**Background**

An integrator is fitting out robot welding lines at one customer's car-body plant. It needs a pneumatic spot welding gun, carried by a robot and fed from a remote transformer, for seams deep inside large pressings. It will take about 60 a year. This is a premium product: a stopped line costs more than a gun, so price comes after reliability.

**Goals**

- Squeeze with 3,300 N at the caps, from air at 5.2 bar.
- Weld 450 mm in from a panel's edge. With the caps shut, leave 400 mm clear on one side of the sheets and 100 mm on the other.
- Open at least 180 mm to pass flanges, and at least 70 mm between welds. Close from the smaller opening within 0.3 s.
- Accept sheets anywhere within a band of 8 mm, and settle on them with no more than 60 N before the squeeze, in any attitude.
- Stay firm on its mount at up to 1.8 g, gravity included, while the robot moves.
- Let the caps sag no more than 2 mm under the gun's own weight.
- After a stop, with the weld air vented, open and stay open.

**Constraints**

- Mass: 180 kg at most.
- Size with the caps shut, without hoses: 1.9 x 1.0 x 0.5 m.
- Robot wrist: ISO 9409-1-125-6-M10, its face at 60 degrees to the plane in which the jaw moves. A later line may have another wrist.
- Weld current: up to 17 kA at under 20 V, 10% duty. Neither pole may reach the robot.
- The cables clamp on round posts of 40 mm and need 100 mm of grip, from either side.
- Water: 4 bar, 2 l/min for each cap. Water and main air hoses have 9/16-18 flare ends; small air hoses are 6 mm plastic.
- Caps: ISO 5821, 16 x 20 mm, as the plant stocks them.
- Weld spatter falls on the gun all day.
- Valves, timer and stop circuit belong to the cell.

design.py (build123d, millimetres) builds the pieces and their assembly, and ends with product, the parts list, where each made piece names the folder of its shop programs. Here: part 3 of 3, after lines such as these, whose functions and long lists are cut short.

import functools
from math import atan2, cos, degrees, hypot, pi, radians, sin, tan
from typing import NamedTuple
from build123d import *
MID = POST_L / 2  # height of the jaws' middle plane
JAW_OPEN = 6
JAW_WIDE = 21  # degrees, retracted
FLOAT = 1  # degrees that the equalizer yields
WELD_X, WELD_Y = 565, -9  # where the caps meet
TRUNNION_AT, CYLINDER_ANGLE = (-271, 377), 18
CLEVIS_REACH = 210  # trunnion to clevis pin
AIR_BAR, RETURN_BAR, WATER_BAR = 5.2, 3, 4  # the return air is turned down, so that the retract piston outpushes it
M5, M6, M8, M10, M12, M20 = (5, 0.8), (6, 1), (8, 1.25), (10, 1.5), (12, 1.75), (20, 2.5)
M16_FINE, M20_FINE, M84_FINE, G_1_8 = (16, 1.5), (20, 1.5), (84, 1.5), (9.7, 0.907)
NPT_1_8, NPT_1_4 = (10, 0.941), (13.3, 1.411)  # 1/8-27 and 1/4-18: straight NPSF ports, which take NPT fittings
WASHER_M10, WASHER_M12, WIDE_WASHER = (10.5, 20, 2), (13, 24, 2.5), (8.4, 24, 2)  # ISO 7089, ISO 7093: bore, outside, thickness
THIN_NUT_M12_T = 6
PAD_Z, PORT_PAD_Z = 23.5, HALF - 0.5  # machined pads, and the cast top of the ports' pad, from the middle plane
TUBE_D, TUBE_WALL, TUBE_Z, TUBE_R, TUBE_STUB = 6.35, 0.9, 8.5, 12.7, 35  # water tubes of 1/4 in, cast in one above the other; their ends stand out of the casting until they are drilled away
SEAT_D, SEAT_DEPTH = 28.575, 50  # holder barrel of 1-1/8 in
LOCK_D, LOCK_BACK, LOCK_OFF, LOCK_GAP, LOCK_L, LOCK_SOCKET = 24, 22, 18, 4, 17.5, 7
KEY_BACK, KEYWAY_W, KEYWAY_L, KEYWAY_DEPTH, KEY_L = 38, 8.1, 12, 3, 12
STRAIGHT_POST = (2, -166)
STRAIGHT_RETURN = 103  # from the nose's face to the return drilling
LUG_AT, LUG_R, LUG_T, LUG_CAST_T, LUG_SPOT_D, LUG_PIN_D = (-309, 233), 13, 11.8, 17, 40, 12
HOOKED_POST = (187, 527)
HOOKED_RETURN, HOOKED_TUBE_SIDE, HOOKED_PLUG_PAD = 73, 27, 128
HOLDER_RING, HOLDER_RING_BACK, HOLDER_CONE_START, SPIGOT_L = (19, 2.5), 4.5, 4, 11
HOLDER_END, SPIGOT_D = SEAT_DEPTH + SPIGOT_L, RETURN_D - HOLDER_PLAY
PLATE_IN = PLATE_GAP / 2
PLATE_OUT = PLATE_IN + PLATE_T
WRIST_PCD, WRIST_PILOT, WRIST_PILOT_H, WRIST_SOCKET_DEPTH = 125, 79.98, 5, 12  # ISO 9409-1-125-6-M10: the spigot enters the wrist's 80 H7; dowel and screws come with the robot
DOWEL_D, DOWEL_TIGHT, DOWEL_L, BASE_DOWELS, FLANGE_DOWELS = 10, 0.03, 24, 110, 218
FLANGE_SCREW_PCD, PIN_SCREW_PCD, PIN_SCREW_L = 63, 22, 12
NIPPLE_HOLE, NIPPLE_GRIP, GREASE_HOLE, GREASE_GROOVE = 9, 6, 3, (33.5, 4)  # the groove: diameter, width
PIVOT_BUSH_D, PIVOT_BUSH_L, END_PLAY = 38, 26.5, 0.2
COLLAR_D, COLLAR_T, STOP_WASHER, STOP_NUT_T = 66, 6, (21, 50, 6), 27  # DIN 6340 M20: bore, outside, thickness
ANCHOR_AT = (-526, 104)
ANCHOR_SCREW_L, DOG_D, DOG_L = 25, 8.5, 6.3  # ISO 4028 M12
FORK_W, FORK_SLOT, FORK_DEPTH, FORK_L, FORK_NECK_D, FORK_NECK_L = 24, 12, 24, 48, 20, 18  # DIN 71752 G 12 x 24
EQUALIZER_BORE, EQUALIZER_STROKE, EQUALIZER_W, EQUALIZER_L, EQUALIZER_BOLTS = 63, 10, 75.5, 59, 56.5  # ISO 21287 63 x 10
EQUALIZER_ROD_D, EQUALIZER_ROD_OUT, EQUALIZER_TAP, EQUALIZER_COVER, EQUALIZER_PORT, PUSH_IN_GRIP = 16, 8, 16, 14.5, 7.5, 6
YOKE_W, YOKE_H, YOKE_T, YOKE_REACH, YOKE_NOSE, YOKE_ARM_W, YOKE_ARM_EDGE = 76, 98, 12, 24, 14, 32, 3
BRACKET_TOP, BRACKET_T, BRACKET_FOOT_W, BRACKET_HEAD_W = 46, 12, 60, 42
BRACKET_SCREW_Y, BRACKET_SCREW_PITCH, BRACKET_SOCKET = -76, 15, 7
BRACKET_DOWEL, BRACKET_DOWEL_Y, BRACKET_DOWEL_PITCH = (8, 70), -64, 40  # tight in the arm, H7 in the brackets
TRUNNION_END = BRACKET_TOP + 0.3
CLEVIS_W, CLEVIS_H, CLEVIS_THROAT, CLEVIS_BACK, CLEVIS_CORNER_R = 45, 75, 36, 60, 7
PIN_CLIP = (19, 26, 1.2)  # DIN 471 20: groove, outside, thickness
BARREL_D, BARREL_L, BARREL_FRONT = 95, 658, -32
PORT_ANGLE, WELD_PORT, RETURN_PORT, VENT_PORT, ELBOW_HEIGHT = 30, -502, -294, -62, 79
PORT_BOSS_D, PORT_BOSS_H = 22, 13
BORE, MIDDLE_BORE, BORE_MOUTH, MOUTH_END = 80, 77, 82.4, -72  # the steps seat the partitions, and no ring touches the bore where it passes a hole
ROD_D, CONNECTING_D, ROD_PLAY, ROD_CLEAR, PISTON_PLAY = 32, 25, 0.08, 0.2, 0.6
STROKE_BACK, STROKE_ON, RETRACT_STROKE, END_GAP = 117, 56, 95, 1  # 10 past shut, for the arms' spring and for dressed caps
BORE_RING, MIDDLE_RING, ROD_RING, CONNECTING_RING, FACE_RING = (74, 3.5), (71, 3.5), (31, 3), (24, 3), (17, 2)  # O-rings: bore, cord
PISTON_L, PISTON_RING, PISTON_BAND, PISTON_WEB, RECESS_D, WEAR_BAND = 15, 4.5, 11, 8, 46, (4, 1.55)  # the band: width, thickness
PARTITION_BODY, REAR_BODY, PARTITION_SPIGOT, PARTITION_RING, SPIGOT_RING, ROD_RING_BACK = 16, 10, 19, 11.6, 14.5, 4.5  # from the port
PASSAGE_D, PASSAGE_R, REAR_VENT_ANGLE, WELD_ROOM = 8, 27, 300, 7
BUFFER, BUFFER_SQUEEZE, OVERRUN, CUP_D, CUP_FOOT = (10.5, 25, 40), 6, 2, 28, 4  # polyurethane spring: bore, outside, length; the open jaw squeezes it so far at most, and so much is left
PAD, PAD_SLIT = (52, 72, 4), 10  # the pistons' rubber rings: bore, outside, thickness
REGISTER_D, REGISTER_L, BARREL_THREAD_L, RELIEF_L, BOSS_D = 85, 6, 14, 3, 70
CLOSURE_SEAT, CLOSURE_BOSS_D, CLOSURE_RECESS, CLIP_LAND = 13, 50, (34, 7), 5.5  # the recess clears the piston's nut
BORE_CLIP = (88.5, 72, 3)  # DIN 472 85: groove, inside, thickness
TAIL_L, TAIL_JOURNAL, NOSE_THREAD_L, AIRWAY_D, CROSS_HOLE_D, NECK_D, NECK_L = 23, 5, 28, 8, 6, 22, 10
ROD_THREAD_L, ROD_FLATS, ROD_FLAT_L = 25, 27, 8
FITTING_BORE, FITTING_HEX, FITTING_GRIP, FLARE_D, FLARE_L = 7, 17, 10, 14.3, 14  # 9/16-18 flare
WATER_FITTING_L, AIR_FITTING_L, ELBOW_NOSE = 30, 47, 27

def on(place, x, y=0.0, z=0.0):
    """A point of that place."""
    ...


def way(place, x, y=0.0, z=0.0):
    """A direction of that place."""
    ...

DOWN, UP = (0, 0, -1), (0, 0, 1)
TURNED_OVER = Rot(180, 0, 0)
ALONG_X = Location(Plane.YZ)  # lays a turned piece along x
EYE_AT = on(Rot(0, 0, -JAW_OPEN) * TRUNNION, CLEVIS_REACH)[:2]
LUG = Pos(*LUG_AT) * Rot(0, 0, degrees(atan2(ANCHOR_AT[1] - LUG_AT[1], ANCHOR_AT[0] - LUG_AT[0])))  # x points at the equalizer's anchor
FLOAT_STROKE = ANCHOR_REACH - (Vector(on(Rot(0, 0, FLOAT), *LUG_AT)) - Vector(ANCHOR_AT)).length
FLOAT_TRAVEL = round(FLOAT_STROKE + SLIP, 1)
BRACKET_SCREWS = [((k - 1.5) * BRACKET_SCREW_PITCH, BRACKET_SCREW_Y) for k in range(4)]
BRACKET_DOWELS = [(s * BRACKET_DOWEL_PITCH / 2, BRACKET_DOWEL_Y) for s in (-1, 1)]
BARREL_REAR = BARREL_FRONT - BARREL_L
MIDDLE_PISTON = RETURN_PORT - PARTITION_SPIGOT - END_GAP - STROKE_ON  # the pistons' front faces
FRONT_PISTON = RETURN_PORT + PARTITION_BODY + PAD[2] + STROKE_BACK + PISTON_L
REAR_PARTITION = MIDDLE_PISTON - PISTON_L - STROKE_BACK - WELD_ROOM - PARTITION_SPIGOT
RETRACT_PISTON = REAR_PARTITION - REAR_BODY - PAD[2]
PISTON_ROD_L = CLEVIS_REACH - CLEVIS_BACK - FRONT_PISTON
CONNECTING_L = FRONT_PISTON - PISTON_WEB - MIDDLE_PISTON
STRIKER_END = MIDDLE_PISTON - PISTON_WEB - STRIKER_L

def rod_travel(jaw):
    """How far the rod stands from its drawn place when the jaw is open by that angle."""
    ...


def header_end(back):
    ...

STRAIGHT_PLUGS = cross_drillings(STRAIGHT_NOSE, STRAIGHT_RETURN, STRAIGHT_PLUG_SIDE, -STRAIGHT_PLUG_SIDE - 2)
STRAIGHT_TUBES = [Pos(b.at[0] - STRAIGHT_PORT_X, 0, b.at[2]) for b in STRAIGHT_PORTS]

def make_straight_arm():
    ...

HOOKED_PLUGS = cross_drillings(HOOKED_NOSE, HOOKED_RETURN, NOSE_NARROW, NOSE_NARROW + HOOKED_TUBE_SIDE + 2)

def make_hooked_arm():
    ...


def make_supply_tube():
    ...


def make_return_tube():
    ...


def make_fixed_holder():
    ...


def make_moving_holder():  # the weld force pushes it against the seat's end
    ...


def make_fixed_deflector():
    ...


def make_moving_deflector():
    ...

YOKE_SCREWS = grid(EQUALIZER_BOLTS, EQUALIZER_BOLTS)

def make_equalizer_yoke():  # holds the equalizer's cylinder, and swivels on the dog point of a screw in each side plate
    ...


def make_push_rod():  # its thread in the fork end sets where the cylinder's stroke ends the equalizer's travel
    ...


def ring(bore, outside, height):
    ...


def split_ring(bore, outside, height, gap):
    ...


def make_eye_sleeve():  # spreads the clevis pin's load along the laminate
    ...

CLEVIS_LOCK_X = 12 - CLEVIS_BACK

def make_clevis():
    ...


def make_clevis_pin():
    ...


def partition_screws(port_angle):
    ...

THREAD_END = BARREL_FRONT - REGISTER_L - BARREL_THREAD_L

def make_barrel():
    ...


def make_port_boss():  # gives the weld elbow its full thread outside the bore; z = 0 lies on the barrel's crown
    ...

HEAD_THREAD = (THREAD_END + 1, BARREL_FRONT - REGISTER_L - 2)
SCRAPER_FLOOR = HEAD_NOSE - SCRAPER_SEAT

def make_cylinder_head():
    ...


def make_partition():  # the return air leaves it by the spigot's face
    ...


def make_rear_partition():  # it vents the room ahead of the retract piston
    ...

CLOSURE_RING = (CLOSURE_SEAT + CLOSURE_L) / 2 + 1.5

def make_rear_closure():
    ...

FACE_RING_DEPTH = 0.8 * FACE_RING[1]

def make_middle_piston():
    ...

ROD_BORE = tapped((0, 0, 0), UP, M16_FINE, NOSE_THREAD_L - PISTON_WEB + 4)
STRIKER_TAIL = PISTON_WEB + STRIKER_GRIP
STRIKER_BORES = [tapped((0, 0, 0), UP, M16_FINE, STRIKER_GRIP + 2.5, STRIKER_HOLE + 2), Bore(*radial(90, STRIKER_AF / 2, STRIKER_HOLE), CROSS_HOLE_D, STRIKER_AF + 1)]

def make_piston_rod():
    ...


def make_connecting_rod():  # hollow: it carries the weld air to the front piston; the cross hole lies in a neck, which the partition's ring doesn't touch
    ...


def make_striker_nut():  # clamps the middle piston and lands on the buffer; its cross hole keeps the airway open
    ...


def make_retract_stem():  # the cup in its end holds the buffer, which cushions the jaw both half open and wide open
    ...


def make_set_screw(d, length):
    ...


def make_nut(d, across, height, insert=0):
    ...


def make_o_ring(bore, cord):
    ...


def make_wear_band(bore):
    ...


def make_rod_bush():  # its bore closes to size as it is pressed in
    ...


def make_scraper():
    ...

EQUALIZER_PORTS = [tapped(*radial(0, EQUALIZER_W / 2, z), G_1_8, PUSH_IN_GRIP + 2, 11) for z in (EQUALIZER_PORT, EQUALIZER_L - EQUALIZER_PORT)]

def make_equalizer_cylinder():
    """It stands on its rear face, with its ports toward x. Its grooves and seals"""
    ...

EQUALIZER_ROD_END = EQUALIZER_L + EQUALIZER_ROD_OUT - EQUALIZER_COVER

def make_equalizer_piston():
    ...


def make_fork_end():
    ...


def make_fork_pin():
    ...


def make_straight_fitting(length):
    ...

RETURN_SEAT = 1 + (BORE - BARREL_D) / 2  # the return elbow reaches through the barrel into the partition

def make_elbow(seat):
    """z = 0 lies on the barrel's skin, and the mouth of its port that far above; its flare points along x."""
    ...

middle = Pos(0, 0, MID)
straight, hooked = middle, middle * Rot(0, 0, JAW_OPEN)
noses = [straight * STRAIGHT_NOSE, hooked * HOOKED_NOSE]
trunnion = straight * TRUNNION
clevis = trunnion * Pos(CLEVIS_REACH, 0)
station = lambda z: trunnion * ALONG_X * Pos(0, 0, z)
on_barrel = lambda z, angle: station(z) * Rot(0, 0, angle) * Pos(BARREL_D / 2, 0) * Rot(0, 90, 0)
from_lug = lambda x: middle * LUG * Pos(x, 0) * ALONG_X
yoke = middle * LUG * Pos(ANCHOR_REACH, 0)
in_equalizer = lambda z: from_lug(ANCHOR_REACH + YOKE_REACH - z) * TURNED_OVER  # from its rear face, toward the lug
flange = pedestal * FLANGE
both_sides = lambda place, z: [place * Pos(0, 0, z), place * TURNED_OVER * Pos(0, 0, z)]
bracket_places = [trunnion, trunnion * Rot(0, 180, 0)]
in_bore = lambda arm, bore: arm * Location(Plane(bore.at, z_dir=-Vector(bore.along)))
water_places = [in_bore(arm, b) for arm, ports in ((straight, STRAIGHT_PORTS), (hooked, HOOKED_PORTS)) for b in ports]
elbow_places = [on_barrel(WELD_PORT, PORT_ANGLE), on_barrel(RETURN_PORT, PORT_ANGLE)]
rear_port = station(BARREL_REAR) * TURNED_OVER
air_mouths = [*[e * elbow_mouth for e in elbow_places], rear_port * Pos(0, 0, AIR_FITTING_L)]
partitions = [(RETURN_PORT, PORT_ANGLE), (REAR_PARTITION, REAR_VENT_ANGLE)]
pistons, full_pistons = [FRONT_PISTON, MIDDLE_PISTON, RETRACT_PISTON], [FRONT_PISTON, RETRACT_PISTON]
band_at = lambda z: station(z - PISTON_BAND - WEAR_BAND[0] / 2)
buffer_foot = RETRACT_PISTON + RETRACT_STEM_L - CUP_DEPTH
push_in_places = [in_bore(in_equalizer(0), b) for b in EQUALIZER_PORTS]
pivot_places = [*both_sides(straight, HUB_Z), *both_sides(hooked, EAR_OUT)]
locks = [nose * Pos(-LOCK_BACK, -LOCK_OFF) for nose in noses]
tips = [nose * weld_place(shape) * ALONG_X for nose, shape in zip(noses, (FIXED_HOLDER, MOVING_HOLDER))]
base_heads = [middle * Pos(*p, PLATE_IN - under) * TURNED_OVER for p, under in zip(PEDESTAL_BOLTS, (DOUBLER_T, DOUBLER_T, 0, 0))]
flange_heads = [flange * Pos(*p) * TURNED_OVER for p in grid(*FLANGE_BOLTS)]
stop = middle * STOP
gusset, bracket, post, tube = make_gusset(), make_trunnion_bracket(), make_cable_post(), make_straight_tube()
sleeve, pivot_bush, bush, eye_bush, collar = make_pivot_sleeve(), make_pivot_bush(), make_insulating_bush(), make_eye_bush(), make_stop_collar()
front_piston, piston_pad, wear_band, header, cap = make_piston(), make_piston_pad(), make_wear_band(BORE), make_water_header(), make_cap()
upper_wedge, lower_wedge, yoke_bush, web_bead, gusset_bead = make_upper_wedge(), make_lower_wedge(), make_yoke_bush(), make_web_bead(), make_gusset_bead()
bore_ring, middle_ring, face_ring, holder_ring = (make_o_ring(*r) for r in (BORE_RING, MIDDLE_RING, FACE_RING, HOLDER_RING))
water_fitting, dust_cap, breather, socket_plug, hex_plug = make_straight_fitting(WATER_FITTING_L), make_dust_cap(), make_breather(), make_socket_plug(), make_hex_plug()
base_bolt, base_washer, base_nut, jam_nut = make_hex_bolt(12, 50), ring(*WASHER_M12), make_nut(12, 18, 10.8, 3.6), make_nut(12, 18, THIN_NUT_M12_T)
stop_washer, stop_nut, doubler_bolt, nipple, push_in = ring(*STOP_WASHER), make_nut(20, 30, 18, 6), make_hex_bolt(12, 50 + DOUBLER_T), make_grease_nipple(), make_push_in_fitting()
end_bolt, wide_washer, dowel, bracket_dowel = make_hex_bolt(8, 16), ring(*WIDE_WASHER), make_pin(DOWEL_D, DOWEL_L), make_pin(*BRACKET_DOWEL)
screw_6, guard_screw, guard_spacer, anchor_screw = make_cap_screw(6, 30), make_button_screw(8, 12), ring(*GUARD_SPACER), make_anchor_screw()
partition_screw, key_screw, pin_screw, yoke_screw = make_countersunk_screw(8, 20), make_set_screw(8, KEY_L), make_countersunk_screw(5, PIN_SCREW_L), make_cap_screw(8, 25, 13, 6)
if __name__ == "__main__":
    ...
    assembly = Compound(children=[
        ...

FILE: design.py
        *[p * stop_nut for p in both_sides(stop, PLATE_OUT + COLLAR_T + STOP_WASHER[2])],  # Stop nut
        yoke * make_equalizer_yoke(),  # Equalizer yoke-1
        *[p * yoke_bush for p in both_sides(yoke, YOKE_H / 2)],  # Yoke bush
        *[p * anchor_screw for p in both_sides(middle * Pos(*ANCHOR_AT), PLATE_OUT)],  # Anchor screw
        in_equalizer(0) * make_equalizer_cylinder(),  # Equalizer cylinder-1
        in_equalizer(EQUALIZER_COVER + FLOAT_TRAVEL) * make_equalizer_piston(),  # Equalizer piston-1
        *[in_equalizer(-YOKE_T) * Pos(*p) * TURNED_OVER * yoke_screw for p in YOKE_SCREWS],  # Yoke screw
        *[p * push_in for p in push_in_places],  # Push-in fitting
        in_equalizer(EQUALIZER_L + EQUALIZER_ROD_OUT + FLOAT_TRAVEL) * make_push_rod(),  # Push rod-1
        *[p * jam_nut for p in (from_lug(FORK_L), *both_sides(middle * Pos(*ANCHOR_AT), PLATE_IN - THIN_NUT_M12_T))],  # Jam nut
        middle * LUG * make_fork_end(),  # Fork end-1
        middle * LUG * make_fork_pin(),  # Fork pin-1
        middle * LUG * Pos(0, 0, -FORK_W / 2 - END_PLAY - 1.1) * split_ring(9, 18.5, 1.1, 7.6),  # Fork clip-1
        straight * make_straight_arm(),  # Straight arm-1
        *[straight * p * tube for p in STRAIGHT_TUBES],  # Straight tube
        hooked * make_hooked_arm(),  # Hooked arm-1
        hooked * Pos(0, 0, TUBE_Z) * make_supply_tube(),  # Supply tube-1
        hooked * Pos(0, 0, -TUBE_Z) * make_return_tube(),  # Return tube-1
        *[arm * Pos(*at) * post for arm, at in ((straight, STRAIGHT_POST), (hooked, HOOKED_POST))],  # Cable post
        *[p * sleeve for p in pivot_places],  # Pivot sleeve
        *[p * pivot_bush for p in pivot_places],  # Pivot bush
        *[p * water_fitting for p in water_places],  # Water fitting
        *[in_bore(arm, plugs[0]) * Pos(0, 0, -1) * socket_plug for arm, plugs in ((straight, STRAIGHT_PLUGS), (hooked, HOOKED_PLUGS))],  # Socket plug
        *[in_bore(arm, plugs[1]) * hex_plug for arm, plugs in ((straight, STRAIGHT_PLUGS), (hooked, HOOKED_PLUGS))],  # Hex plug
        *[nose * Pos(-header_end(back), 0) * ALONG_X * header for nose, back in zip(noses, (STRAIGHT_RETURN, HOOKED_RETURN))],  # Water header
        noses[0] * make_fixed_holder(),  # Fixed holder-1
        noses[1] * make_moving_holder(),  # Moving holder-1
        noses[0] * make_fixed_deflector(),  # Fixed deflector-1
        noses[1] * make_moving_deflector(),  # Moving deflector-1
        *[nose * Pos(HOLDER_RING_BACK - HOLDER_END, 0) * ALONG_X * holder_ring for nose in noses],  # Holder ring
        *[p * Pos(0, 0, LOCK_GAP) * upper_wedge for p in locks],  # Upper wedge
        *[p * Rot(0, 180, 0) * Pos(0, 0, LOCK_GAP) * lower_wedge for p in locks],  # Lower wedge
        *[p * TURNED_OVER * Pos(0, 0, LOCK_GAP + LOCK_L - LOCK_SOCKET) * screw_6 for p in locks],  # Lock screw
        *[nose * Pos(-KEY_BACK, SEAT_D / 2 - KEYWAY_DEPTH + KEY_L) * Rot(-90, 0, 0) * key_screw for nose in noses],  # Key screw
        *[p * cap for p in tips],  # Electrode cap
        *[p * bracket for p in bracket_places],  # Trunnion bracket
        *[trunnion * Pos(*p, -BRACKET_DOWEL[1] / 2) * bracket_dowel for p in BRACKET_DOWELS],  # Bracket dowel
        *[place * Pos(*p, BRACKET_TOP - BRACKET_SOCKET) * screw_6 for place in bracket_places for p in BRACKET_SCREWS],  # Bracket screw
        *[p * TURNED_OVER * bush for p in both_sides(trunnion, BRACKET_TOP - BRACKET_T)],  # Insulating bush
        *[p * eye_bush for p in both_sides(clevis, PAD_Z)],  # Eye bush
        clevis * make_eye_sleeve(),  # Eye sleeve-1
        *[p * wide_washer for p in both_sides(trunnion, TRUNNION_END)],  # Wide washer
        *[p * Pos(0, 0, WIDE_WASHER[2]) * end_bolt for p in both_sides(trunnion, TRUNNION_END)],  # End bolt
        station(0) * make_barrel(),  # Barrel-1
        station(0) * make_cylinder_head(),  # Cylinder head-1
        elbow_places[0] * make_port_boss(),  # Port boss-1
        station(SCRAPER_FLOOR) * make_rod_bush(),  # Rod bush-1
        station(SCRAPER_FLOOR) * make_scraper(),  # Scraper-1
        station(RETURN_PORT) * Rot(0, 0, PORT_ANGLE) * make_partition(),  # Partition-1
        station(REAR_PARTITION) * Rot(0, 0, REAR_VENT_ANGLE) * TURNED_OVER * make_rear_partition(),  # Rear partition-1
        *[on_barrel(z, a) * Pos(0, 0, -0.09) * partition_screw for z, angle in partitions for a in partition_screws(angle)],  # Partition screw
        station(BARREL_REAR) * make_rear_closure(),  # Rear closure-1
        station(BARREL_REAR + CLIP_LAND + 0.1) * split_ring(BORE_CLIP[1], BORE_CLIP[0], BORE_CLIP[2], 16),  # Closure clip-1
        *[station(z) * front_piston for z in full_pistons],  # Piston
        station(MIDDLE_PISTON) * make_middle_piston(),  # Middle piston-1
        *[band_at(z) * wear_band for z in full_pistons],  # Wear band
        band_at(MIDDLE_PISTON) * make_wear_band(MIDDLE_BORE),  # Middle band-1
        *[station(z) * piston_pad for z in (RETRACT_PISTON, RETRACT_PISTON - PISTON_L - PAD[2], FRONT_PISTON - PISTON_L - PAD[2])],  # Piston pad

        station(FRONT_PISTON) * make_piston_rod(),  # Piston rod-1
        station(MIDDLE_PISTON) * make_connecting_rod(),  # Connecting rod-1
        station(RETRACT_PISTON) * make_retract_stem(),  # Retract stem-1
        station(buffer_foot) * ring(*BUFFER),  # Buffer-1
        station(MIDDLE_PISTON - PISTON_WEB) * TURNED_OVER * make_striker_nut(),  # Striker nut-1
        station(RETRACT_PISTON - PISTON_WEB) * TURNED_OVER * make_nut(16, 24, 14.8),  # Piston nut-1
        *[station(z) * bore_ring for z in (FRONT_PISTON - PISTON_RING, RETRACT_PISTON - PISTON_RING, RETURN_PORT + PARTITION_RING, BARREL_REAR + CLOSURE_RING)],  # Bore ring
        *[station(z) * middle_ring for z in (MIDDLE_PISTON - PISTON_RING, RETURN_PORT - SPIGOT_RING, REAR_PARTITION + SPIGOT_RING)],  # Middle ring
        station(RETURN_PORT - PARTITION_SPIGOT + ROD_RING_BACK) * make_o_ring(*CONNECTING_RING),  # Connecting ring-1
        station(REAR_PARTITION - REAR_BODY + ROD_RING_BACK) * make_o_ring(*ROD_RING),  # Rod ring-1
        *[station(z - FACE_RING_DEPTH / 2) * face_ring for z in pistons],  # Face ring
        clevis * make_clevis(),  # Clevis-1
        clevis * Pos(CLEVIS_LOCK_X, M20_FINE[0] / 2 + 10) * Rot(-90, 0, 0) * make_set_screw(6, 10),  # Clevis screw-1
        clevis * TURNED_OVER * make_clevis_pin(),  # Clevis pin-1
        clevis * Pos(0, 0, CLEVIS_H / 2 + END_PLAY) * split_ring(*PIN_CLIP, 3),  # Clevis clip-1
        elbow_places[0] * make_elbow(PORT_BOSS_H),  # Weld elbow-1
        elbow_places[1] * make_elbow(RETURN_SEAT),  # Return elbow-1
        rear_port * make_straight_fitting(AIR_FITTING_L),  # Retract fitting-1
        *[on_barrel(z, angle) * breather for z, angle in ((VENT_PORT, PORT_ANGLE), (REAR_PARTITION, REAR_VENT_ANGLE))],  # Breather
        *[p * Pos(0, 0, WATER_FITTING_L) * dust_cap for p in water_places[:2]],  # Dust cap
        *[p * dust_cap for p in air_mouths],  # Dust cap
    ])

    # ---- Ratings
    shut, wide, half_open = rod_travel(0), rod_travel(JAW_WIDE), buffer_foot + BUFFER[2] - BUFFER_SQUEEZE - STRIKER_END
    weld_force = AIR_BAR / 10 * pi / 4 * (BORE**2 + MIDDLE_BORE**2 - CONNECTING_D**2)  # 4800 N at the rod
    retract_force = AIR_BAR / 10 * pi / 4 * BORE**2  # 2600 N, against 1250 N of return air; the hooked arm's weight is 520 N at the rod at most
    draw_force = AIR_BAR / 10 * pi / 4 * (EQUALIZER_BORE**2 - EQUALIZER_ROD_D**2)  # 1500 N; it pushes with 1620 N, on a lever of 358 mm
    floating_moment = 281000  # N mm: the weight of arms and cylinder about the jaw pin, at most, with the jaw wide open
    lever = Vector(EYE_AT).cross(Vector(TRUNNION_AT)).length / (CLEVIS_REACH + shut)  # 437 mm from the jaw pin to the rod's line, with the jaw shut
    tip_force = round(0.9 * weld_force * lever / WELD_X, -2)  # 3300 N, after the seals' friction

    equalizer = f"double-acting compact air cylinder ISO 21287 {EQUALIZER_BORE} x {EQUALIZER_STROKE}, with buffers"
    ARM_FINISH, ALUMINIUM, BRASS, OLIVE = "#6b524c oxidised copper", "aluminium 6061-T6", "brass C360", "#6b6a3a plastic"

    def made(name, material, finish, **words):
        return {name: {"folder": name.lower().replace(" ", "_"), "material": material, "finish": finish, **words}}

    def thread(size, start, end, male=True):
        point = lambda p: list(p) if isinstance(p, tuple) else [0, 0, p]
        return {"male": male, "d": size[0], "pitch": size[1], "from": point(start), "to": point(end)}

    def fitting(name, grams, *threads):
        return {"bought": name, "material": "brass", "finish": "#b0a47c brass", "grams": grams, "threads": list(threads)}

    def o_ring(size, rubber="NBR"):
        return {"bought": f"ORING {size[0]}x{size[1]}", "material": f"rubber {rubber}"}

    def copies(name, *numbers):
        return [f"{name}-{n}" for n in numbers]

    def put(names, direction=None, travel=40, **words):
        step = {"put": names if isinstance(names, list) else [names], **words}
        return step | ({"from": list(direction), "travel": travel} if direction else {})

    def group(name, *steps):
        return {"group": name, "steps": list(steps)}

    ahead, behind = way(trunnion, 1), way(trunnion, -1)
    outward = lambda place: way(place, 0, 0, 1)
    tailward, off_flange, under_flange = way(LUG, 1), outward(flange), way(flange, 0, 0, -1)

    def arm_parts(k):
        """The copies that the straight arm (1) or the hooked arm (2) carries at its post and its nose."""
        singles = ("Cable post", "Socket plug", "Hex plug", "Water header", "Holder ring", "Upper wedge", "Lower wedge", "Lock screw", "Key screw", "Electrode cap")
        return [f"{name}-{k}" for name in singles] + [c for name in ("Pivot sleeve", "Pivot bush", "Water fitting") for c in copies(name, 2 * k - 1, 2 * k)]

    def dress_arm(k):
        nose, upper, lower = noses[k - 1], 2 * k - 1, 2 * k
        return [
            put(f"Cable post-{k}", DOWN, 180),
            *[put(f"{name}-{n}", direction) for n, direction in ((upper, UP), (lower, DOWN)) for name in ("Pivot sleeve", "Pivot bush")],
            put(f"Water header-{k}", way(nose, 1), 140),
            put([f"Socket plug-{k}", f"Hex plug-{k}"], way(nose, 0, 2 * k - 3), 20),
            put(copies("Water fitting", upper, lower), outward(water_places[upper - 1]), 20),
        ]

    def fit_holder(k, name):
        nose = noses[k - 1]
        return [
            group(f"{name} holder", put(f"{name} holder-1"), put(f"Holder ring-{k}", way(nose, -1), 15)),
            put(f"@{name} holder", way(nose, 1), 75), put(f"Key screw-{k}", way(nose, 0, 1), 20),
            put(f"Lower wedge-{k}", DOWN, 25), put(f"Upper wedge-{k}", UP, 25), put(f"Lock screw-{k}", DOWN, 50),
            put(f"{name} deflector-1", in_place="threaded"), put(f"Electrode cap-{k}", outward(tips[k - 1]), 15),
        ]

    def sealed_piston(name, seal, band, k):
        return group(f"piston {k}", put(name), put(seal, ahead, 15), put(band, behind, 15), put(f"Face ring-{k}", ahead, 10))

    def partition_fixing(k):
        z, angle = partitions[k]
        return [put(f"Partition screw-{2 * k + j + 1}", outward(on_barrel(z, a)), 25) for j, a in enumerate(partition_screws(angle))]

    def bolt_with_washer(bolt, washer, place):
        return group(f"{bolt} with washer", put(bolt), put(washer, way(place, 0, 0, -1), 80))

    pedestal_bolts = [*copies("Doubler bolt", 1, 2), *copies("Base bolt", 1, 2)]

    def inside(place, z):
        return list(on(place, 0, 0, z))

    # Each air port's mouth, its pressure, and a station in the farthest room that it fills
    air_ways = zip(air_mouths, (AIR_BAR, RETURN_BAR, AIR_BAR), (FRONT_PISTON - STROKE_BACK / 2, MIDDLE_PISTON + STROKE_ON / 2, RETRACT_PISTON - RETRACT_STROKE / 2))

    product = {
        "name": "Pneumatic spot welding gun",
        "yearly": 60,
        "stands": False,
        "mounted": ["Robot adapter-1"],
        "part_of": "spot welding robot",
        "pieces": {
            # The arms carry the weld current: casting alloy C82200, RWMA class 3, solution treated and aged to 45% IACS and 90 HRB at least
            **made("Straight arm", "beryllium copper", ARM_FINISH),
            **made("Hooked arm", "beryllium copper", ARM_FINISH),
            **made("Straight tube", "stainless steel 304", "stainless steel"),
            **made("Supply tube", "stainless steel 304", "stainless steel"),
            **made("Return tube", "stainless steel 304", "stainless steel"),
            **made("Cable post", "copper", "#8a4f26 copper"),
            # The holders bear the weld force in bending: chromium copper C18150, RWMA class 2, bent solution treated and then aged
            **made("Fixed holder", "copper CuCr1Zr", ARM_FINISH),
            **made("Moving holder", "copper CuCr1Zr", ARM_FINISH),
            **made("Upper wedge", BRASS, "brass"),
            **made("Lower wedge", BRASS, "brass"),
            **made("Water header", BRASS, "brass"),
            **made("Upper plate", ALUMINIUM, "aluminium"),
            **made("Lower plate", ALUMINIUM, "aluminium"),
            **made("Doubler", ALUMINIUM, "aluminium"),
            **made("Cross web", ALUMINIUM, "aluminium"),
            **made("End web", ALUMINIUM, "aluminium"),
            **made("Spatter guard", "rubber CR", "#34363a rubber"),
            **made("Pedestal base", ALUMINIUM, "aluminium"),
            **made("Gusset", ALUMINIUM, "aluminium"),
            **made("Pedestal back", ALUMINIUM, "aluminium"),
            **made("Flange plate", ALUMINIUM, "aluminium"),
            **made("Robot adapter", ALUMINIUM, "aluminium"),
            **made("Jaw pin", "alloy steel 42CrMo4", "blackened steel"),
            **made("Pin cap", "steel C45", "zinc steel"),
            **made("Pivot sleeve", "phenolic laminate", OLIVE),
            **made("Pivot bush", "phosphor bronze", "bronze"),
            **made("Stop shaft", "steel C45", "blackened steel"),
            **made("Stop sleeve", "phenolic laminate", OLIVE),
            **made("Stop bumper", "steel C45", "blackened steel"),
            **made("Stop collar", "steel C45", "zinc steel"),
            **made("Equalizer yoke", ALUMINIUM, "aluminium"),
            **made("Yoke bush", "phenolic laminate", OLIVE),
            **made("Push rod", "steel C45", "blackened steel"),
            **made("Trunnion bracket", "steel C45", "zinc steel"),
            **made("Insulating bush", "phenolic laminate", OLIVE),
            **made("Eye bush", "phenolic laminate", OLIVE),
            **made("Eye sleeve", "phosphor bronze", "bronze"),
            **made("Clevis", "steel C45", "blackened steel", threads=[thread(M20_FINE, (-CLEVIS_BACK, 0, 0), (-CLEVIS_THROAT, 0, 0), False)]),
            **made("Clevis pin", "alloy steel 42CrMo4", "steel"),
            **made("Barrel", "structural steel S355", "#454341 paint", threads=[thread(M84_FINE, BARREL_FRONT - REGISTER_L, THREAD_END, False)]),
            **made("Cylinder head", "steel C45", "zinc steel", threads=[thread(M84_FINE, *HEAD_THREAD)]),
            **made("Port boss", "structural steel S355", "#6f6d6a paint"),
            **made("Partition", ALUMINIUM, "anodised aluminium"),
            **made("Rear partition", ALUMINIUM, "anodised aluminium"),
            **made("Rear closure", ALUMINIUM, "anodised aluminium"),
            **made("Piston", ALUMINIUM, "anodised aluminium"),
            **made("Middle piston", ALUMINIUM, "anodised aluminium"),
            **made("Piston pad", "rubber NBR", "black rubber"),
            **made("Striker nut", "steel C45", "zinc steel", threads=[thread(M16_FINE, 0, STRIKER_BORES[0].tap_depth, False)]),
            **made("Piston rod", "alloy steel 42CrMo4", "#5a5558 chrome", threads=[thread(M16_FINE, 0, ROD_BORE.tap_depth, False), thread(M20_FINE, PISTON_ROD_L + RELIEF_L, PISTON_ROD_L + ROD_THREAD_L)]),
            **made("Connecting rod", "alloy steel 42CrMo4", "chrome", threads=[thread(M16_FINE, -TAIL_JOURNAL - RELIEF_L, -STRIKER_TAIL), thread(M16_FINE, CONNECTING_L + TAIL_JOURNAL + RELIEF_L, CONNECTING_L + NOSE_THREAD_L)]),
            **made("Retract stem", "alloy steel 42CrMo4", "chrome"),
            "Equalizer cylinder": {
                "bought": equalizer, "material": "aluminium", "finish": "anodised aluminium", "grams": 620,
                "threads": [*[thread(M8, (*p, 0), (*p, EQUALIZER_TAP), False) for p in YOKE_SCREWS], *[thread(G_1_8, b.at, (b.at[0] - b.tap_depth, *b.at[1:]), False) for b in EQUALIZER_PORTS]],
            },
            "Equalizer piston": {"bought": equalizer, "material": "stainless steel", "finish": "stainless steel", "grams": 160, "threads": [thread(M10, EQUALIZER_ROD_END, EQUALIZER_ROD_END - EQUALIZER_TAP, False)]},
            "Push-in fitting": fitting("push-in fitting G1/8 for 6 mm plastic hose", 11, thread(G_1_8, 0, -PUSH_IN_GRIP)) | {"finish": "nickel"},
            "Grease nipple": {"bought": "flush grease nipple DIN 3405 A M6", "material": "steel", "finish": "zinc steel", "grams": 2, "threads": [thread(M6, 0, -NIPPLE_GRIP)]},
            "Rod bush": {"bought": "oil-filled sintered bronze bush ISO 2795 32 x 40 x 50", "material": "sintered bronze", "finish": "bronze", "grams": 150},
            "Scraper": {"bought": "steel-cased rod scraper 32 x 45 x 7/10", "material": "polyurethane rubber", "finish": "black rubber", "grams": 15},
            "Buffer": {"bought": "polyurethane spring ISO 10069 25 x 40, 90 Shore A, 300 N/mm", "material": "polyurethane rubber", "finish": "#4f7a3a rubber", "grams": 19},
            **{name: {"bought": f"PTFE-bronze guide strip 4 x 1.55, cut for bore {bore}", "material": "PTFE", "finish": "#6b5233 plastic", "grams": 4, "flexible": True} for name, bore in (("Wear band", BORE), ("Middle band", MIDDLE_BORE))},
            **{name: {"bought": "weld metal, TIG filler rod ER5356", "material": "aluminium", "finish": "aluminium", "grams": grams} for name, grams in (("Web bead", 16), ("Gusset bead", 10))},
            "Electrode cap": {"bought": "electrode cap ISO 5821 B 16 x 20, CuCrZr", "material": "copper", "finish": ARM_FINISH, "grams": 25},
            "Fixed deflector": {"bought": "PTFE hose 6 x 4, 317 long", "material": "PTFE", "finish": "white plastic", "grams": 11, "flexible": True},
            "Moving deflector": {"bought": "PTFE hose 6 x 4, 269 long", "material": "PTFE", "finish": "white plastic", "grams": 9, "flexible": True},
            "Water fitting": fitting("straight adapter 1/4 NPT to 9/16-18 flare", 40, thread(NPT_1_4, 0, -FITTING_GRIP)),
            "Retract fitting": fitting("long straight adapter 1/4 NPT to 9/16-18 flare", 55, thread(NPT_1_4, 0, -FITTING_GRIP)),
            "Weld elbow": fitting("elbow 1/4 NPT to 9/16-18 flare", 60, thread(NPT_1_4, PORT_BOSS_H, PORT_BOSS_H - FITTING_GRIP)) | {"material": "steel", "finish": "zinc steel"},
            "Return elbow": fitting("long elbow 1/4 NPT to 9/16-18 flare", 75, thread(NPT_1_4, (BORE - BARREL_D) / 2, RETURN_SEAT - FITTING_GRIP)),
            "Breather": fitting("breather vent 1/4 NPT", 17, thread(NPT_1_4, 0, -FITTING_GRIP)),
            "Socket plug": fitting("socket pipe plug 1/8 NPT", 4, thread(NPT_1_8, 0, -7)) | {"finish": "#4a3c28 brass"},
            "Hex plug": fitting("hexagon pipe plug 1/8 NPT", 12, thread(NPT_1_8, 0, -7)),
            "Dust cap": {"bought": "push-on cap for 9/16-18 flare", "material": "LDPE", "finish": "#d0362c plastic", "grams": 1},
            "Bore ring": o_ring(BORE_RING),
            "Middle ring": o_ring(MIDDLE_RING),
            "Rod ring": o_ring(ROD_RING),
            "Connecting ring": o_ring(CONNECTING_RING),
            "Face ring": o_ring(FACE_RING),
            "Holder ring": o_ring(HOLDER_RING, "EPDM"),
            "Closure clip": {"bought": "circlip DIN 472 85 x 3", "material": "spring steel", "finish": "blackened steel", "grams": 36},
            "Clevis clip": {"bought": "circlip DIN 471 20 x 1.2", "material": "spring steel", "finish": "blackened steel", "grams": 2},
            "Fork end": {"bought": "fork end DIN 71752 G 12 x 24", "material": "steel", "finish": "#7c7a78 steel", "grams": 130, "threads": [thread(M12, (FORK_L, 0, 0), (FORK_DEPTH, 0, 0), False)]},
            "Fork pin": {"bought": "grooved clevis pin 12 x 29", "material": "steel", "finish": "#7c7a78 steel", "grams": 30},
            "Fork clip": {"bought": "DIN6799 9"},
            "Jam nut": {"bought": "ISO4035 M12"},
            "Piston nut": {"bought": "ISO4032 M16x1.5"},
            "Stop nut": {"bought": "ISO7040 M20"},
            "Stop washer": {"bought": "heavy washer DIN 6340 21", "material": "steel", "finish": "zinc steel", "grams": 76},
            "Base nut": {"bought": "ISO7040 M12"},
            "Base washer": {"bought": "ISO7089 M12"},
            "Flange nut": {"bought": "ISO7040 M10"},
            "Flange washer": {"bought": "ISO7089 M10"},
            "Wide washer": {"bought": "wide washer ISO 7093 M8", "material": "steel", "finish": "zinc steel", "grams": 6},
            "Base bolt": {"bought": "ISO4017 M12x50"},
            "Doubler bolt": {"bought": "ISO4017 M12x70"},
            "Flange bolt": {"bought": "ISO4017 M10x65"},
            "End bolt": {"bought": "ISO4017 M8x16"},
            "Dowel": {"bought": f"ISO2338 {DOWEL_D}x{DOWEL_L}"},
            "Bracket dowel": {"bought": "hardened dowel pin ISO 8734 {} x {}".format(*BRACKET_DOWEL), "material": "hardened shaft steel", "finish": "steel", "grams": 27},
            "Bracket screw": {"bought": "ISO4762 M6x30", "finish": "blackened steel"},
            "Lock screw": {"bought": "ISO4762 M6x30", "finish": "blackened steel"},
            "Anchor screw": {"bought": f"dog point set screw ISO 4028 M12 x {ANCHOR_SCREW_L}", "material": "steel", "finish": "blackened steel", "grams": 14, "threads": [thread(M12, 0, DOG_L - ANCHOR_SCREW_L)]},
            "Guard spacer": {"bought": "ring DIN 7603 A 8 x 11.5 x 1.5", "material": "copper", "finish": "copper", "grams": 0.7},
            "Guard screw": {"bought": "ISO7380 M8x12", "finish": "zinc steel"},
            "Pin screw": {"bought": f"ISO10642 M5x{PIN_SCREW_L}"},
            "Yoke screw": {"bought": "ISO4762 M8x25"},
            "Partition screw": {"bought": "ISO10642 M8x20", "finish": "blackened steel"},
            "Key screw": {"bought": f"ISO4026 M8x{KEY_L}"},
            "Clevis screw": {"bought": "ISO4026 M6x10"},
        },
        "bodies": {
            "frame": ["Upper plate-1"],
            "straight arm": [
                "Straight arm-1", *copies("Straight tube", 1, 2), "Fixed holder-1", "Fixed deflector-1", *arm_parts(1), *copies("Dust cap", 1, 2),
                *copies("Trunnion bracket", 1, 2), *copies("Bracket dowel", 1, 2), *copies("Bracket screw", *range(1, 9)), *copies("Insulating bush", 1, 2),
            ],
            "hooked arm": ["Hooked arm-1", "Supply tube-1", "Return tube-1", "Moving holder-1", "Moving deflector-1", *arm_parts(2), *copies("Eye bush", 1, 2), "Eye sleeve-1"],
            "cylinder": [
                "Barrel-1", "Port boss-1", "Cylinder head-1", "Rod bush-1", "Scraper-1", "Rear closure-1", "Closure clip-1", "Partition-1", "Rear partition-1", *copies("Partition screw", 1, 2, 3, 4),
                *copies("Bore ring", 3, 4), *copies("Middle ring", 2, 3), "Connecting ring-1", "Rod ring-1", "Weld elbow-1", "Return elbow-1", "Retract fitting-1", *copies("Breather", 1, 2),
                *copies("Dust cap", 3, 4, 5), *copies("Wide washer", 1, 2), *copies("End bolt", 1, 2),
            ],
            "rod": [
                "Piston rod-1", "Connecting rod-1", "Piston-1", "Middle piston-1", "Striker nut-1", "Bore ring-1", "Middle ring-1", "Wear band-1", "Middle band-1", "Piston pad-3", *copies("Face ring", 1, 2),
                "Clevis-1", "Clevis screw-1", "Clevis pin-1", "Clevis clip-1", "Grease nipple-3",
            ],
            "retract piston": ["Retract stem-1", "Buffer-1", "Piston-2", "Piston nut-1", "Bore ring-2", "Wear band-2", "Face ring-3", *copies("Piston pad", 1, 2)],
            "equalizer cylinder": ["Equalizer yoke-1", *copies("Yoke bush", 1, 2), "Equalizer cylinder-1", *copies("Yoke screw", 1, 2, 3, 4), *copies("Push-in fitting", 1, 2)],
            "equalizer rod": ["Equalizer piston-1", "Push rod-1", "Jam nut-1", "Fork end-1", "Fork pin-1", "Fork clip-1"],
        },
        "joins": [
            *[[web, plate, "weld"] for web in ("Cross web-1", "End web-1") for plate in ("Upper plate-1", "Lower plate-1")],
            *[[g, other, "weld"] for g in copies("Gusset", 1, 2) for other in ("Pedestal base-1", "Flange plate-1")],
            ["Pedestal back-1", "Pedestal base-1", "weld"],
            *[[g, "Pedestal back-1", "weld"] for g in copies("Gusset", 1, 2)],
            ["Doubler-1", "Upper plate-1", "weld"], ["Port boss-1", "Barrel-1", "weld"],
            *[[bead, "Cross web-1", "weld"] for bead in copies("Web bead", 1, 2, 3, 4)], *[[f"Gusset bead-{k}", f"Gusset-{k}", "weld"] for k in (1, 2)],
            # The posts are sweated in with tin-silver solder, over 5400 mm2 each, before anything is glued
            ["Cable post-1", "Straight arm-1", "solder"], ["Cable post-2", "Hooked arm-1", "solder"],
            *[[arm, t, "overmould"] for arm, t in (("Straight arm-1", "Straight tube-1"), ("Straight arm-1", "Straight tube-2"), ("Hooked arm-1", "Supply tube-1"), ("Hooked arm-1", "Return tube-1"))],
            # Epoxy, since a press fit would close the laminate's bores and then creep. Each has a flange or a shoulder besides; the pivot's bushes cure in line on a mandrel.
            *[[f"Pivot sleeve-{k}", other, "glue"] for k in (1, 2, 3, 4) for other in ("Straight arm-1" if k < 3 else "Hooked arm-1", f"Pivot bush-{k}")],
            *[[f"Insulating bush-{k}", f"Trunnion bracket-{k}", "glue"] for k in (1, 2)],
            *[[f"Eye bush-{k}", other, "glue"] for k in (1, 2) for other in ("Hooked arm-1", "Eye sleeve-1")],
            ["Stop sleeve-1", "Stop shaft-1", "glue"], ["Stop bumper-1", "Stop sleeve-1", "glue"], *[[f"Yoke bush-{k}", "Equalizer yoke-1", "glue"] for k in (1, 2)],
            ["Buffer-1", "Retract stem-1", "glue"], *[[f"Piston pad-{k}", "Piston-2" if k < 3 else "Piston-1", "glue"] for k in (1, 2, 3)],
            ["Water header-1", "Straight arm-1", "press"], ["Water header-2", "Hooked arm-1", "press"],
            *[[f"Dowel-{k}", "Upper plate-1" if k < 3 else "Flange plate-1", "press"] for k in (1, 2, 3, 4)],
            *[[f"Bracket dowel-{k}", "Straight arm-1", "press"] for k in (1, 2)],
            ["Rod bush-1", "Cylinder head-1", "press"], ["Scraper-1", "Cylinder head-1", "press"],
            ["Electrode cap-1", "Fixed holder-1", "press"], ["Electrode cap-2", "Moving holder-1", "press"],
            ["Water header-1", "Fixed deflector-1", "press"], ["Water header-2", "Moving deflector-1", "press"],
            *[[f"Dust cap-{k + 1}", f, "press"] for k, f in enumerate(("Water fitting-1", "Water fitting-2", "Weld elbow-1", "Return elbow-1", "Retract fitting-1"))],
            # Retaining rings, sprung into their grooves with pliers
            ["Closure clip-1", "Barrel-1", "snap"], ["Clevis clip-1", "Clevis pin-1", "snap"], ["Fork clip-1", "Fork pin-1", "snap"],
            # Every thread that has no nylon nut, jam nut or set screw takes thread locker, and the pipe threads take sealant; no join says so
        ],
        "joints": [
            # Locked, the air holds the gun on its stop with 580 N m, which is 2 g in the worst attitude; for a weld it only balances the weight
            {"name": "equalizer", "type": "hinge", "on": "frame", "moves": "straight arm", "at": [0, 0, MID], "axis": UP, "range": [0, FLOAT]},
            # Jaw and rod end where new caps meet; as the caps are dressed they go on by up to 1.3 degrees and 10 mm
            {"name": "jaw", "type": "hinge", "on": "straight arm", "moves": "hooked arm", "at": [0, 0, MID], "axis": UP, "range": [-JAW_OPEN, JAW_WIDE - JAW_OPEN], "after": {"retract": -RETRACT_STROKE}},
            {"name": "trunnion", "type": "hinge", "on": "straight arm", "moves": "cylinder", "at": on(trunnion, 0), "axis": UP},
            {"name": "rod", "type": "slide", "on": "cylinder", "moves": "rod", "at": on(trunnion, 0), "axis": ahead, "range": [wide, shut], "after": {"retract": -RETRACT_STROKE}},
            {"name": "retract", "type": "slide", "on": "cylinder", "moves": "retract piston", "at": on(trunnion, RETRACT_PISTON), "axis": ahead, "range": [-RETRACT_STROKE, 0]},
            {"name": "anchor", "type": "hinge", "on": "frame", "moves": "equalizer cylinder", "at": [*ANCHOR_AT, MID], "axis": UP},
            {"name": "plunger", "type": "slide", "on": "equalizer cylinder", "moves": "equalizer rod", "at": [*ANCHOR_AT, MID], "axis": tailward, "range": [0, FLOAT_STROKE]},
        ],
        "loops": [
            {"between": ["rod", "hooked arm"], "at": on(clevis, 0), "axis": UP},
            {"between": ["equalizer rod", "straight arm"], "at": [*LUG_AT, MID], "axis": UP},
        ],
        "stops": [
            {"joint": "equalizer", "at": 0, "between": ["Straight arm-1", "Stop bumper-1"]},
            {"joint": "equalizer", "at": FLOAT, "between": ["Equalizer piston-1", "Equalizer cylinder-1"]},
            {"joint": "rod", "at": shut, "between": ["Electrode cap-2", "Electrode cap-1"]},
            # The throttled jaw opens with 3.7 J; the buffer takes that, the return air and the hooked arm's weight within 6 mm, where the pad lands, and the locked gun stays within 2 mm of its stop in any attitude
            {"joint": "rod", "at": wide, "between": ["Piston pad-3", "Partition-1"]},
            {"joint": "retract", "at": 0, "between": ["Piston pad-1", "Rear partition-1"]},
            {"joint": "retract", "at": -RETRACT_STROKE, "between": ["Piston pad-2", "Rear closure-1"]},
        ],
        "drives": [
            # The rod has two pistons in tandem: 2360 N on the front one and 2420 N on the middle one
            # These are the forward forces; the rod returns with 1250 N, and takes the retract piston back with it
            {"joint": "rod", "by": ["Barrel-1", "Piston-1"], "rated": round(weld_force, -2), "peak": round(weld_force, -2), "speed": 300},
            {"joint": "retract", "by": ["Barrel-1", "Piston-2"], "rated": round(retract_force, -2), "peak": round(retract_force, -2), "speed": 300},
            {"joint": "plunger", "by": ["Equalizer cylinder-1", "Equalizer piston-1"], "rated": round(draw_force, -2), "peak": round(draw_force, -2), "speed": 50},
        ],
        "tools": [{"on": "Electrode cap-2", "at": on(tips[1], 0), "payload_kg": 0}],  # the gun squeezes its work, and lifts none
        # The gun carries no wiring: valves, weld timer, transformer and stop circuit belong to the robot's cell, and their lines end here.
        # Weld current, up to 17 kA at under 20 V, from the remote transformer, where it is earthed: Cable post-1, straight arm, holder, cap, sheets, cap, holder, hooked arm, Cable post-2.
        # Air, dry and oiled, from the cell's valves and throttles: 5.2 bar at Weld elbow-1 shuts the jaw, 3 bar at Return elbow-1 opens it, 5.2 bar at Retract fitting-1 holds it half open.
        # Equalizer, by plastic hoses, which insulate: 5.2 bar at Push-in fitting-1 locks the gun on its stop while the jaw opens and the robot moves.
        # For each spot the cell's regulator sets up to 2.4 bar at one fitting or the other, to balance the weight in that attitude, and 0.2 bar toward the sheet: the fixed cap comes up to it with 40 N.
        # The cell's stop button blocks the current and vents only the weld air; check valves keep the return, retract and locking air in, so that the jaw opens and stays open.
        # Grease, at both ends of the jaw pin, under the guard, and at the clevis pin's head, through the hole in the lower plate.
        # Water, 2 l/min to each cap: in at the upper Water fitting of each arm, out at the lower one.
        "cables": [],
        "order": [
            group("doubled plate", put("Upper plate-1"), put("Doubler-1", DOWN)),
            group("frame", put("Lower plate-1"), put(["Cross web-1", "End web-1"], UP), put("@doubled plate", UP), put(copies("Web bead", 1, 4), (0, -1, 0)), put(copies("Web bead", 2, 3), (0, 1, 0))),
            group(
                "pedestal", put("Pedestal base-1"), put("Pedestal back-1", UP), put("Gusset-1", (0, -1, 0)), put("Gusset-2", (0, 1, 0)), put("Flange plate-1", off_flange),
                put("Gusset bead-1", (0, -1, 0)), put("Gusset bead-2", (0, 1, 0)),
            ),
            put("@frame"), put(copies("Dowel", 1, 2), UP, 20), put("@pedestal", UP),
            *[step for k, bolt in enumerate(pedestal_bolts) for step in (bolt_with_washer(bolt, f"Base washer-{k + 5}", base_heads[k]), put(f"@{bolt} with washer", DOWN, 190))],
            put(copies("Base washer", 1, 2, 3, 4), UP, 21), put(copies("Base nut", 1, 2, 3, 4), UP, 18),
            # The adapter is shipped on the gun; at the robot it goes on the wrist first, and the gun is bolted to it
            put(copies("Dowel", 3, 4), off_flange, 20), put("Robot adapter-1", off_flange),
            *[bolt_with_washer(f"Flange bolt-{k}", f"Flange washer-{k + 4}", place) for k, place in enumerate(flange_heads, 1)],
            *[put(f"@Flange bolt-{k} with washer", path=[[65 * c for c in under_flange], [0, y, 0]]) for k, y in enumerate((-80, -80, 80, 80), 1)],
            put(copies("Flange washer", 1, 2, 3, 4), off_flange, 25), put(copies("Flange nut", 1, 2, 3, 4), off_flange, 25),
            sealed_piston("Piston-1", "Bore ring-1", "Wear band-1", 1), sealed_piston("Middle piston-1", "Middle ring-1", "Middle band-1", 2), sealed_piston("Piston-2", "Bore ring-2", "Wear band-2", 3),
            group("partition", put("Partition-1"), put("Bore ring-3", ahead, 12), put("Middle ring-2", behind, 12), put("Connecting ring-1", behind, 12)),
            group("rear partition", put("Rear partition-1"), put("Middle ring-3", ahead, 12), put("Rod ring-1", behind, 12)),
            group("front piston", put("@piston 1"), put("Piston pad-3", behind)),
            group("middle piston", put("Connecting rod-1"), put("@piston 2", behind), put("Striker nut-1", behind)),
            group(
                "retract piston", put("Retract stem-1"), put("Buffer-1", ahead), put("@piston 3", behind), put("Piston nut-1", behind),
                put("Piston pad-1", ahead, 130), put("Piston pad-2", behind),
            ),
            # Only its ring's friction keeps the closure from turning in the barrel, so its fitting is tightened on the bench
            group("closure", put("Rear closure-1"), put("Retract fitting-1", behind, 20), put("Bore ring-4", ahead, 12)),
            group("head", put("Cylinder head-1"), put("Rod bush-1", ahead, 70), put("Scraper-1", ahead, 15)),
            group("barrel", put("Barrel-1"), put("Port boss-1", outward(elbow_places[0]), 15)),
            group(
                "cylinder", put("@barrel"), put("@middle piston", ahead, 380), put("@partition", ahead, 290), *partition_fixing(0),
                put("@front piston", ahead, 140), put("Piston rod-1", ahead, 120),  # a socket on the striker nut holds against it, from behind
                put("@rear partition", behind, 190), *partition_fixing(1), put("@retract piston", behind, 280),
                put("@closure", behind), put("Closure clip-1", behind, 70), put("@head", ahead, 280),
                put("Clevis-1", ahead), put("Clevis screw-1", way(trunnion, 0, 1), 15),
            ),
            # Each arm is poured round its tubes, not put over them
            group("straight arm", put(copies("Straight tube", 1, 2)), put("Straight arm-1", UP), *dress_arm(1)),
            group("hooked arm", put(["Supply tube-1", "Return tube-1"]), put("Hooked arm-1", UP), *dress_arm(2), put("Eye bush-1", UP), put("Eye bush-2", DOWN), put("Eye sleeve-1", UP, 60)),
            group("upper bracket", put("Trunnion bracket-1"), put("Insulating bush-1", DOWN)),
            group("lower bracket", put("Trunnion bracket-2"), put("Insulating bush-2", UP)),
            group("arms", put("@straight arm"), put("@hooked arm", ahead, 150)),
            group("jaw pin", put("Jaw pin-1"), put("Grease nipple-1", UP, 10), put("Grease nipple-2", DOWN, 10)),
            put("@arms", (1, 0, 0), 450), put("@jaw pin", UP, 150), put(copies("Pin screw", 1, 2, 3, 4), UP, 20),
            put("Pin cap-1", DOWN), put(copies("Pin screw", *range(5, 13)), DOWN, 20),
            group("stop", put("Stop shaft-1"), put("Stop sleeve-1", UP, 140), put("Stop bumper-1", UP, 140)), put("@stop", UP, 190),
            *[put(f"{name}-{k}", direction, 60) for k, direction in ((2, DOWN), (1, UP)) for name in ("Stop collar", "Stop washer", "Stop nut")],
            group("clevis pin", put("Clevis pin-1"), put("Grease nipple-3", DOWN, 10)),
            put("@cylinder", behind, 250), put("@clevis pin", DOWN, 130), put("Clevis clip-1", path=[[0, 0, 8], [60, 0, 0]]), put(copies("Bracket dowel", 1, 2), UP, 70),
            put("@lower bracket", DOWN), put(copies("Bracket screw", 5, 6, 7, 8), DOWN), put("@upper bracket", UP), put(copies("Bracket screw", 1, 2, 3, 4), UP),
            put("Wide washer-1", UP), put("End bolt-1", UP), put("Wide washer-2", DOWN), put("End bolt-2", DOWN),
            group(
                "equalizer", put("Equalizer yoke-1"), put("Yoke bush-1", UP), put("Yoke bush-2", DOWN), put(["Equalizer cylinder-1", "Equalizer piston-1"], way(LUG, -1), 50),
                put(copies("Yoke screw", 1, 2, 3, 4), tailward), put(copies("Push-in fitting", 1, 2), way(LUG, 0, 1), 15),
                *[put(name, way(LUG, -1)) for name in ("Push rod-1", "Jam nut-1", "Fork end-1")],
            ),
            put("@equalizer", tailward, 330), put(copies("Jam nut", 2, 3), tailward, 60), put("Anchor screw-1", UP), put("Anchor screw-2", DOWN), put("Fork pin-1", UP), put("Fork clip-1", way(LUG, 0, 1), 16),
            *fit_holder(1, "Fixed"), *fit_holder(2, "Moving"),
            put(["Weld elbow-1", "Return elbow-1", "Breather-1"], outward(elbow_places[0]), 25), put("Breather-2", outward(on_barrel(0, REAR_VENT_ANGLE)), 12),
            put(copies("Dust cap", 1, 2), outward(water_places[0]), 15), put(copies("Dust cap", 3, 4, 5), behind, 15),
            put("Spatter guard-1", (1, 0, 0), 140), *[put(f"Guard {name}-{k}", direction) for k, direction in ((1, UP), (2, DOWN)) for name in ("spacer", "screw")],
        ],
        "show": [
            {"move": {"retract": -RETRACT_STROKE, "rod": wide}, "seconds": 1.4},
            {"move": {"retract": 0, "rod": half_open}, "seconds": 1},
            {"move": {"rod": shut, "plunger": FLOAT_STROKE / 2}, "seconds": 0.6},
            {"move": {"plunger": 0.8 * FLOAT_STROKE}, "seconds": 0.5},
            {"move": {"rod": half_open, "plunger": 0}, "seconds": 0.6},
            {"move": {"rod": shut, "plunger": FLOAT_STROKE / 2}, "seconds": 0.6},
            {"move": {"plunger": 0.8 * FLOAT_STROKE}, "seconds": 0.5},
            {"move": {"rod": 0, "plunger": 0}, "seconds": 0.8},
        ],
        "spec": {
            "grams": 159000,
            "mates": [["Robot adapter-1", f"PCD {WRIST_PCD}"]],
            "work": [
                {"drive": "rod", "by": "fluid", "out": "jaw", "travel": JAW_WIDE, "newtons": tip_force * WELD_X, "rated": round(weld_force, -2)},
                {"drive": "plunger", "by": "fluid", "out": "equalizer", "travel": FLOAT, "newtons": 1.5 * floating_moment, "rated": round(draw_force, -2)},
            ],
            "loads": [
                # In a weld both caps bear this at once, and the frame none of it; each is stated alone, as when the work lies beyond the equalizer's travel
                *[{"on": f"Electrode cap-{k + 1}", "newtons": tip_force, "way": way(tip, 0, 0, -1), "at": on(tip, 0)} for k, tip in enumerate(tips)],
                {"in": "Barrel-1", "bar": AIR_BAR},
            ],
            "flows": [
                *[{"of": "air", "bar": bar, "in": inside(mouth, -5), "out": on(station(z), 0, BORE / 2 - 5)} for mouth, bar, z in air_ways],
                *[{"of": "water", "bar": WATER_BAR, "in": inside(water_places[k], 20), "out": inside(water_places[k + 1], 20)} for k in (0, 2)],
            ],
        },
    }
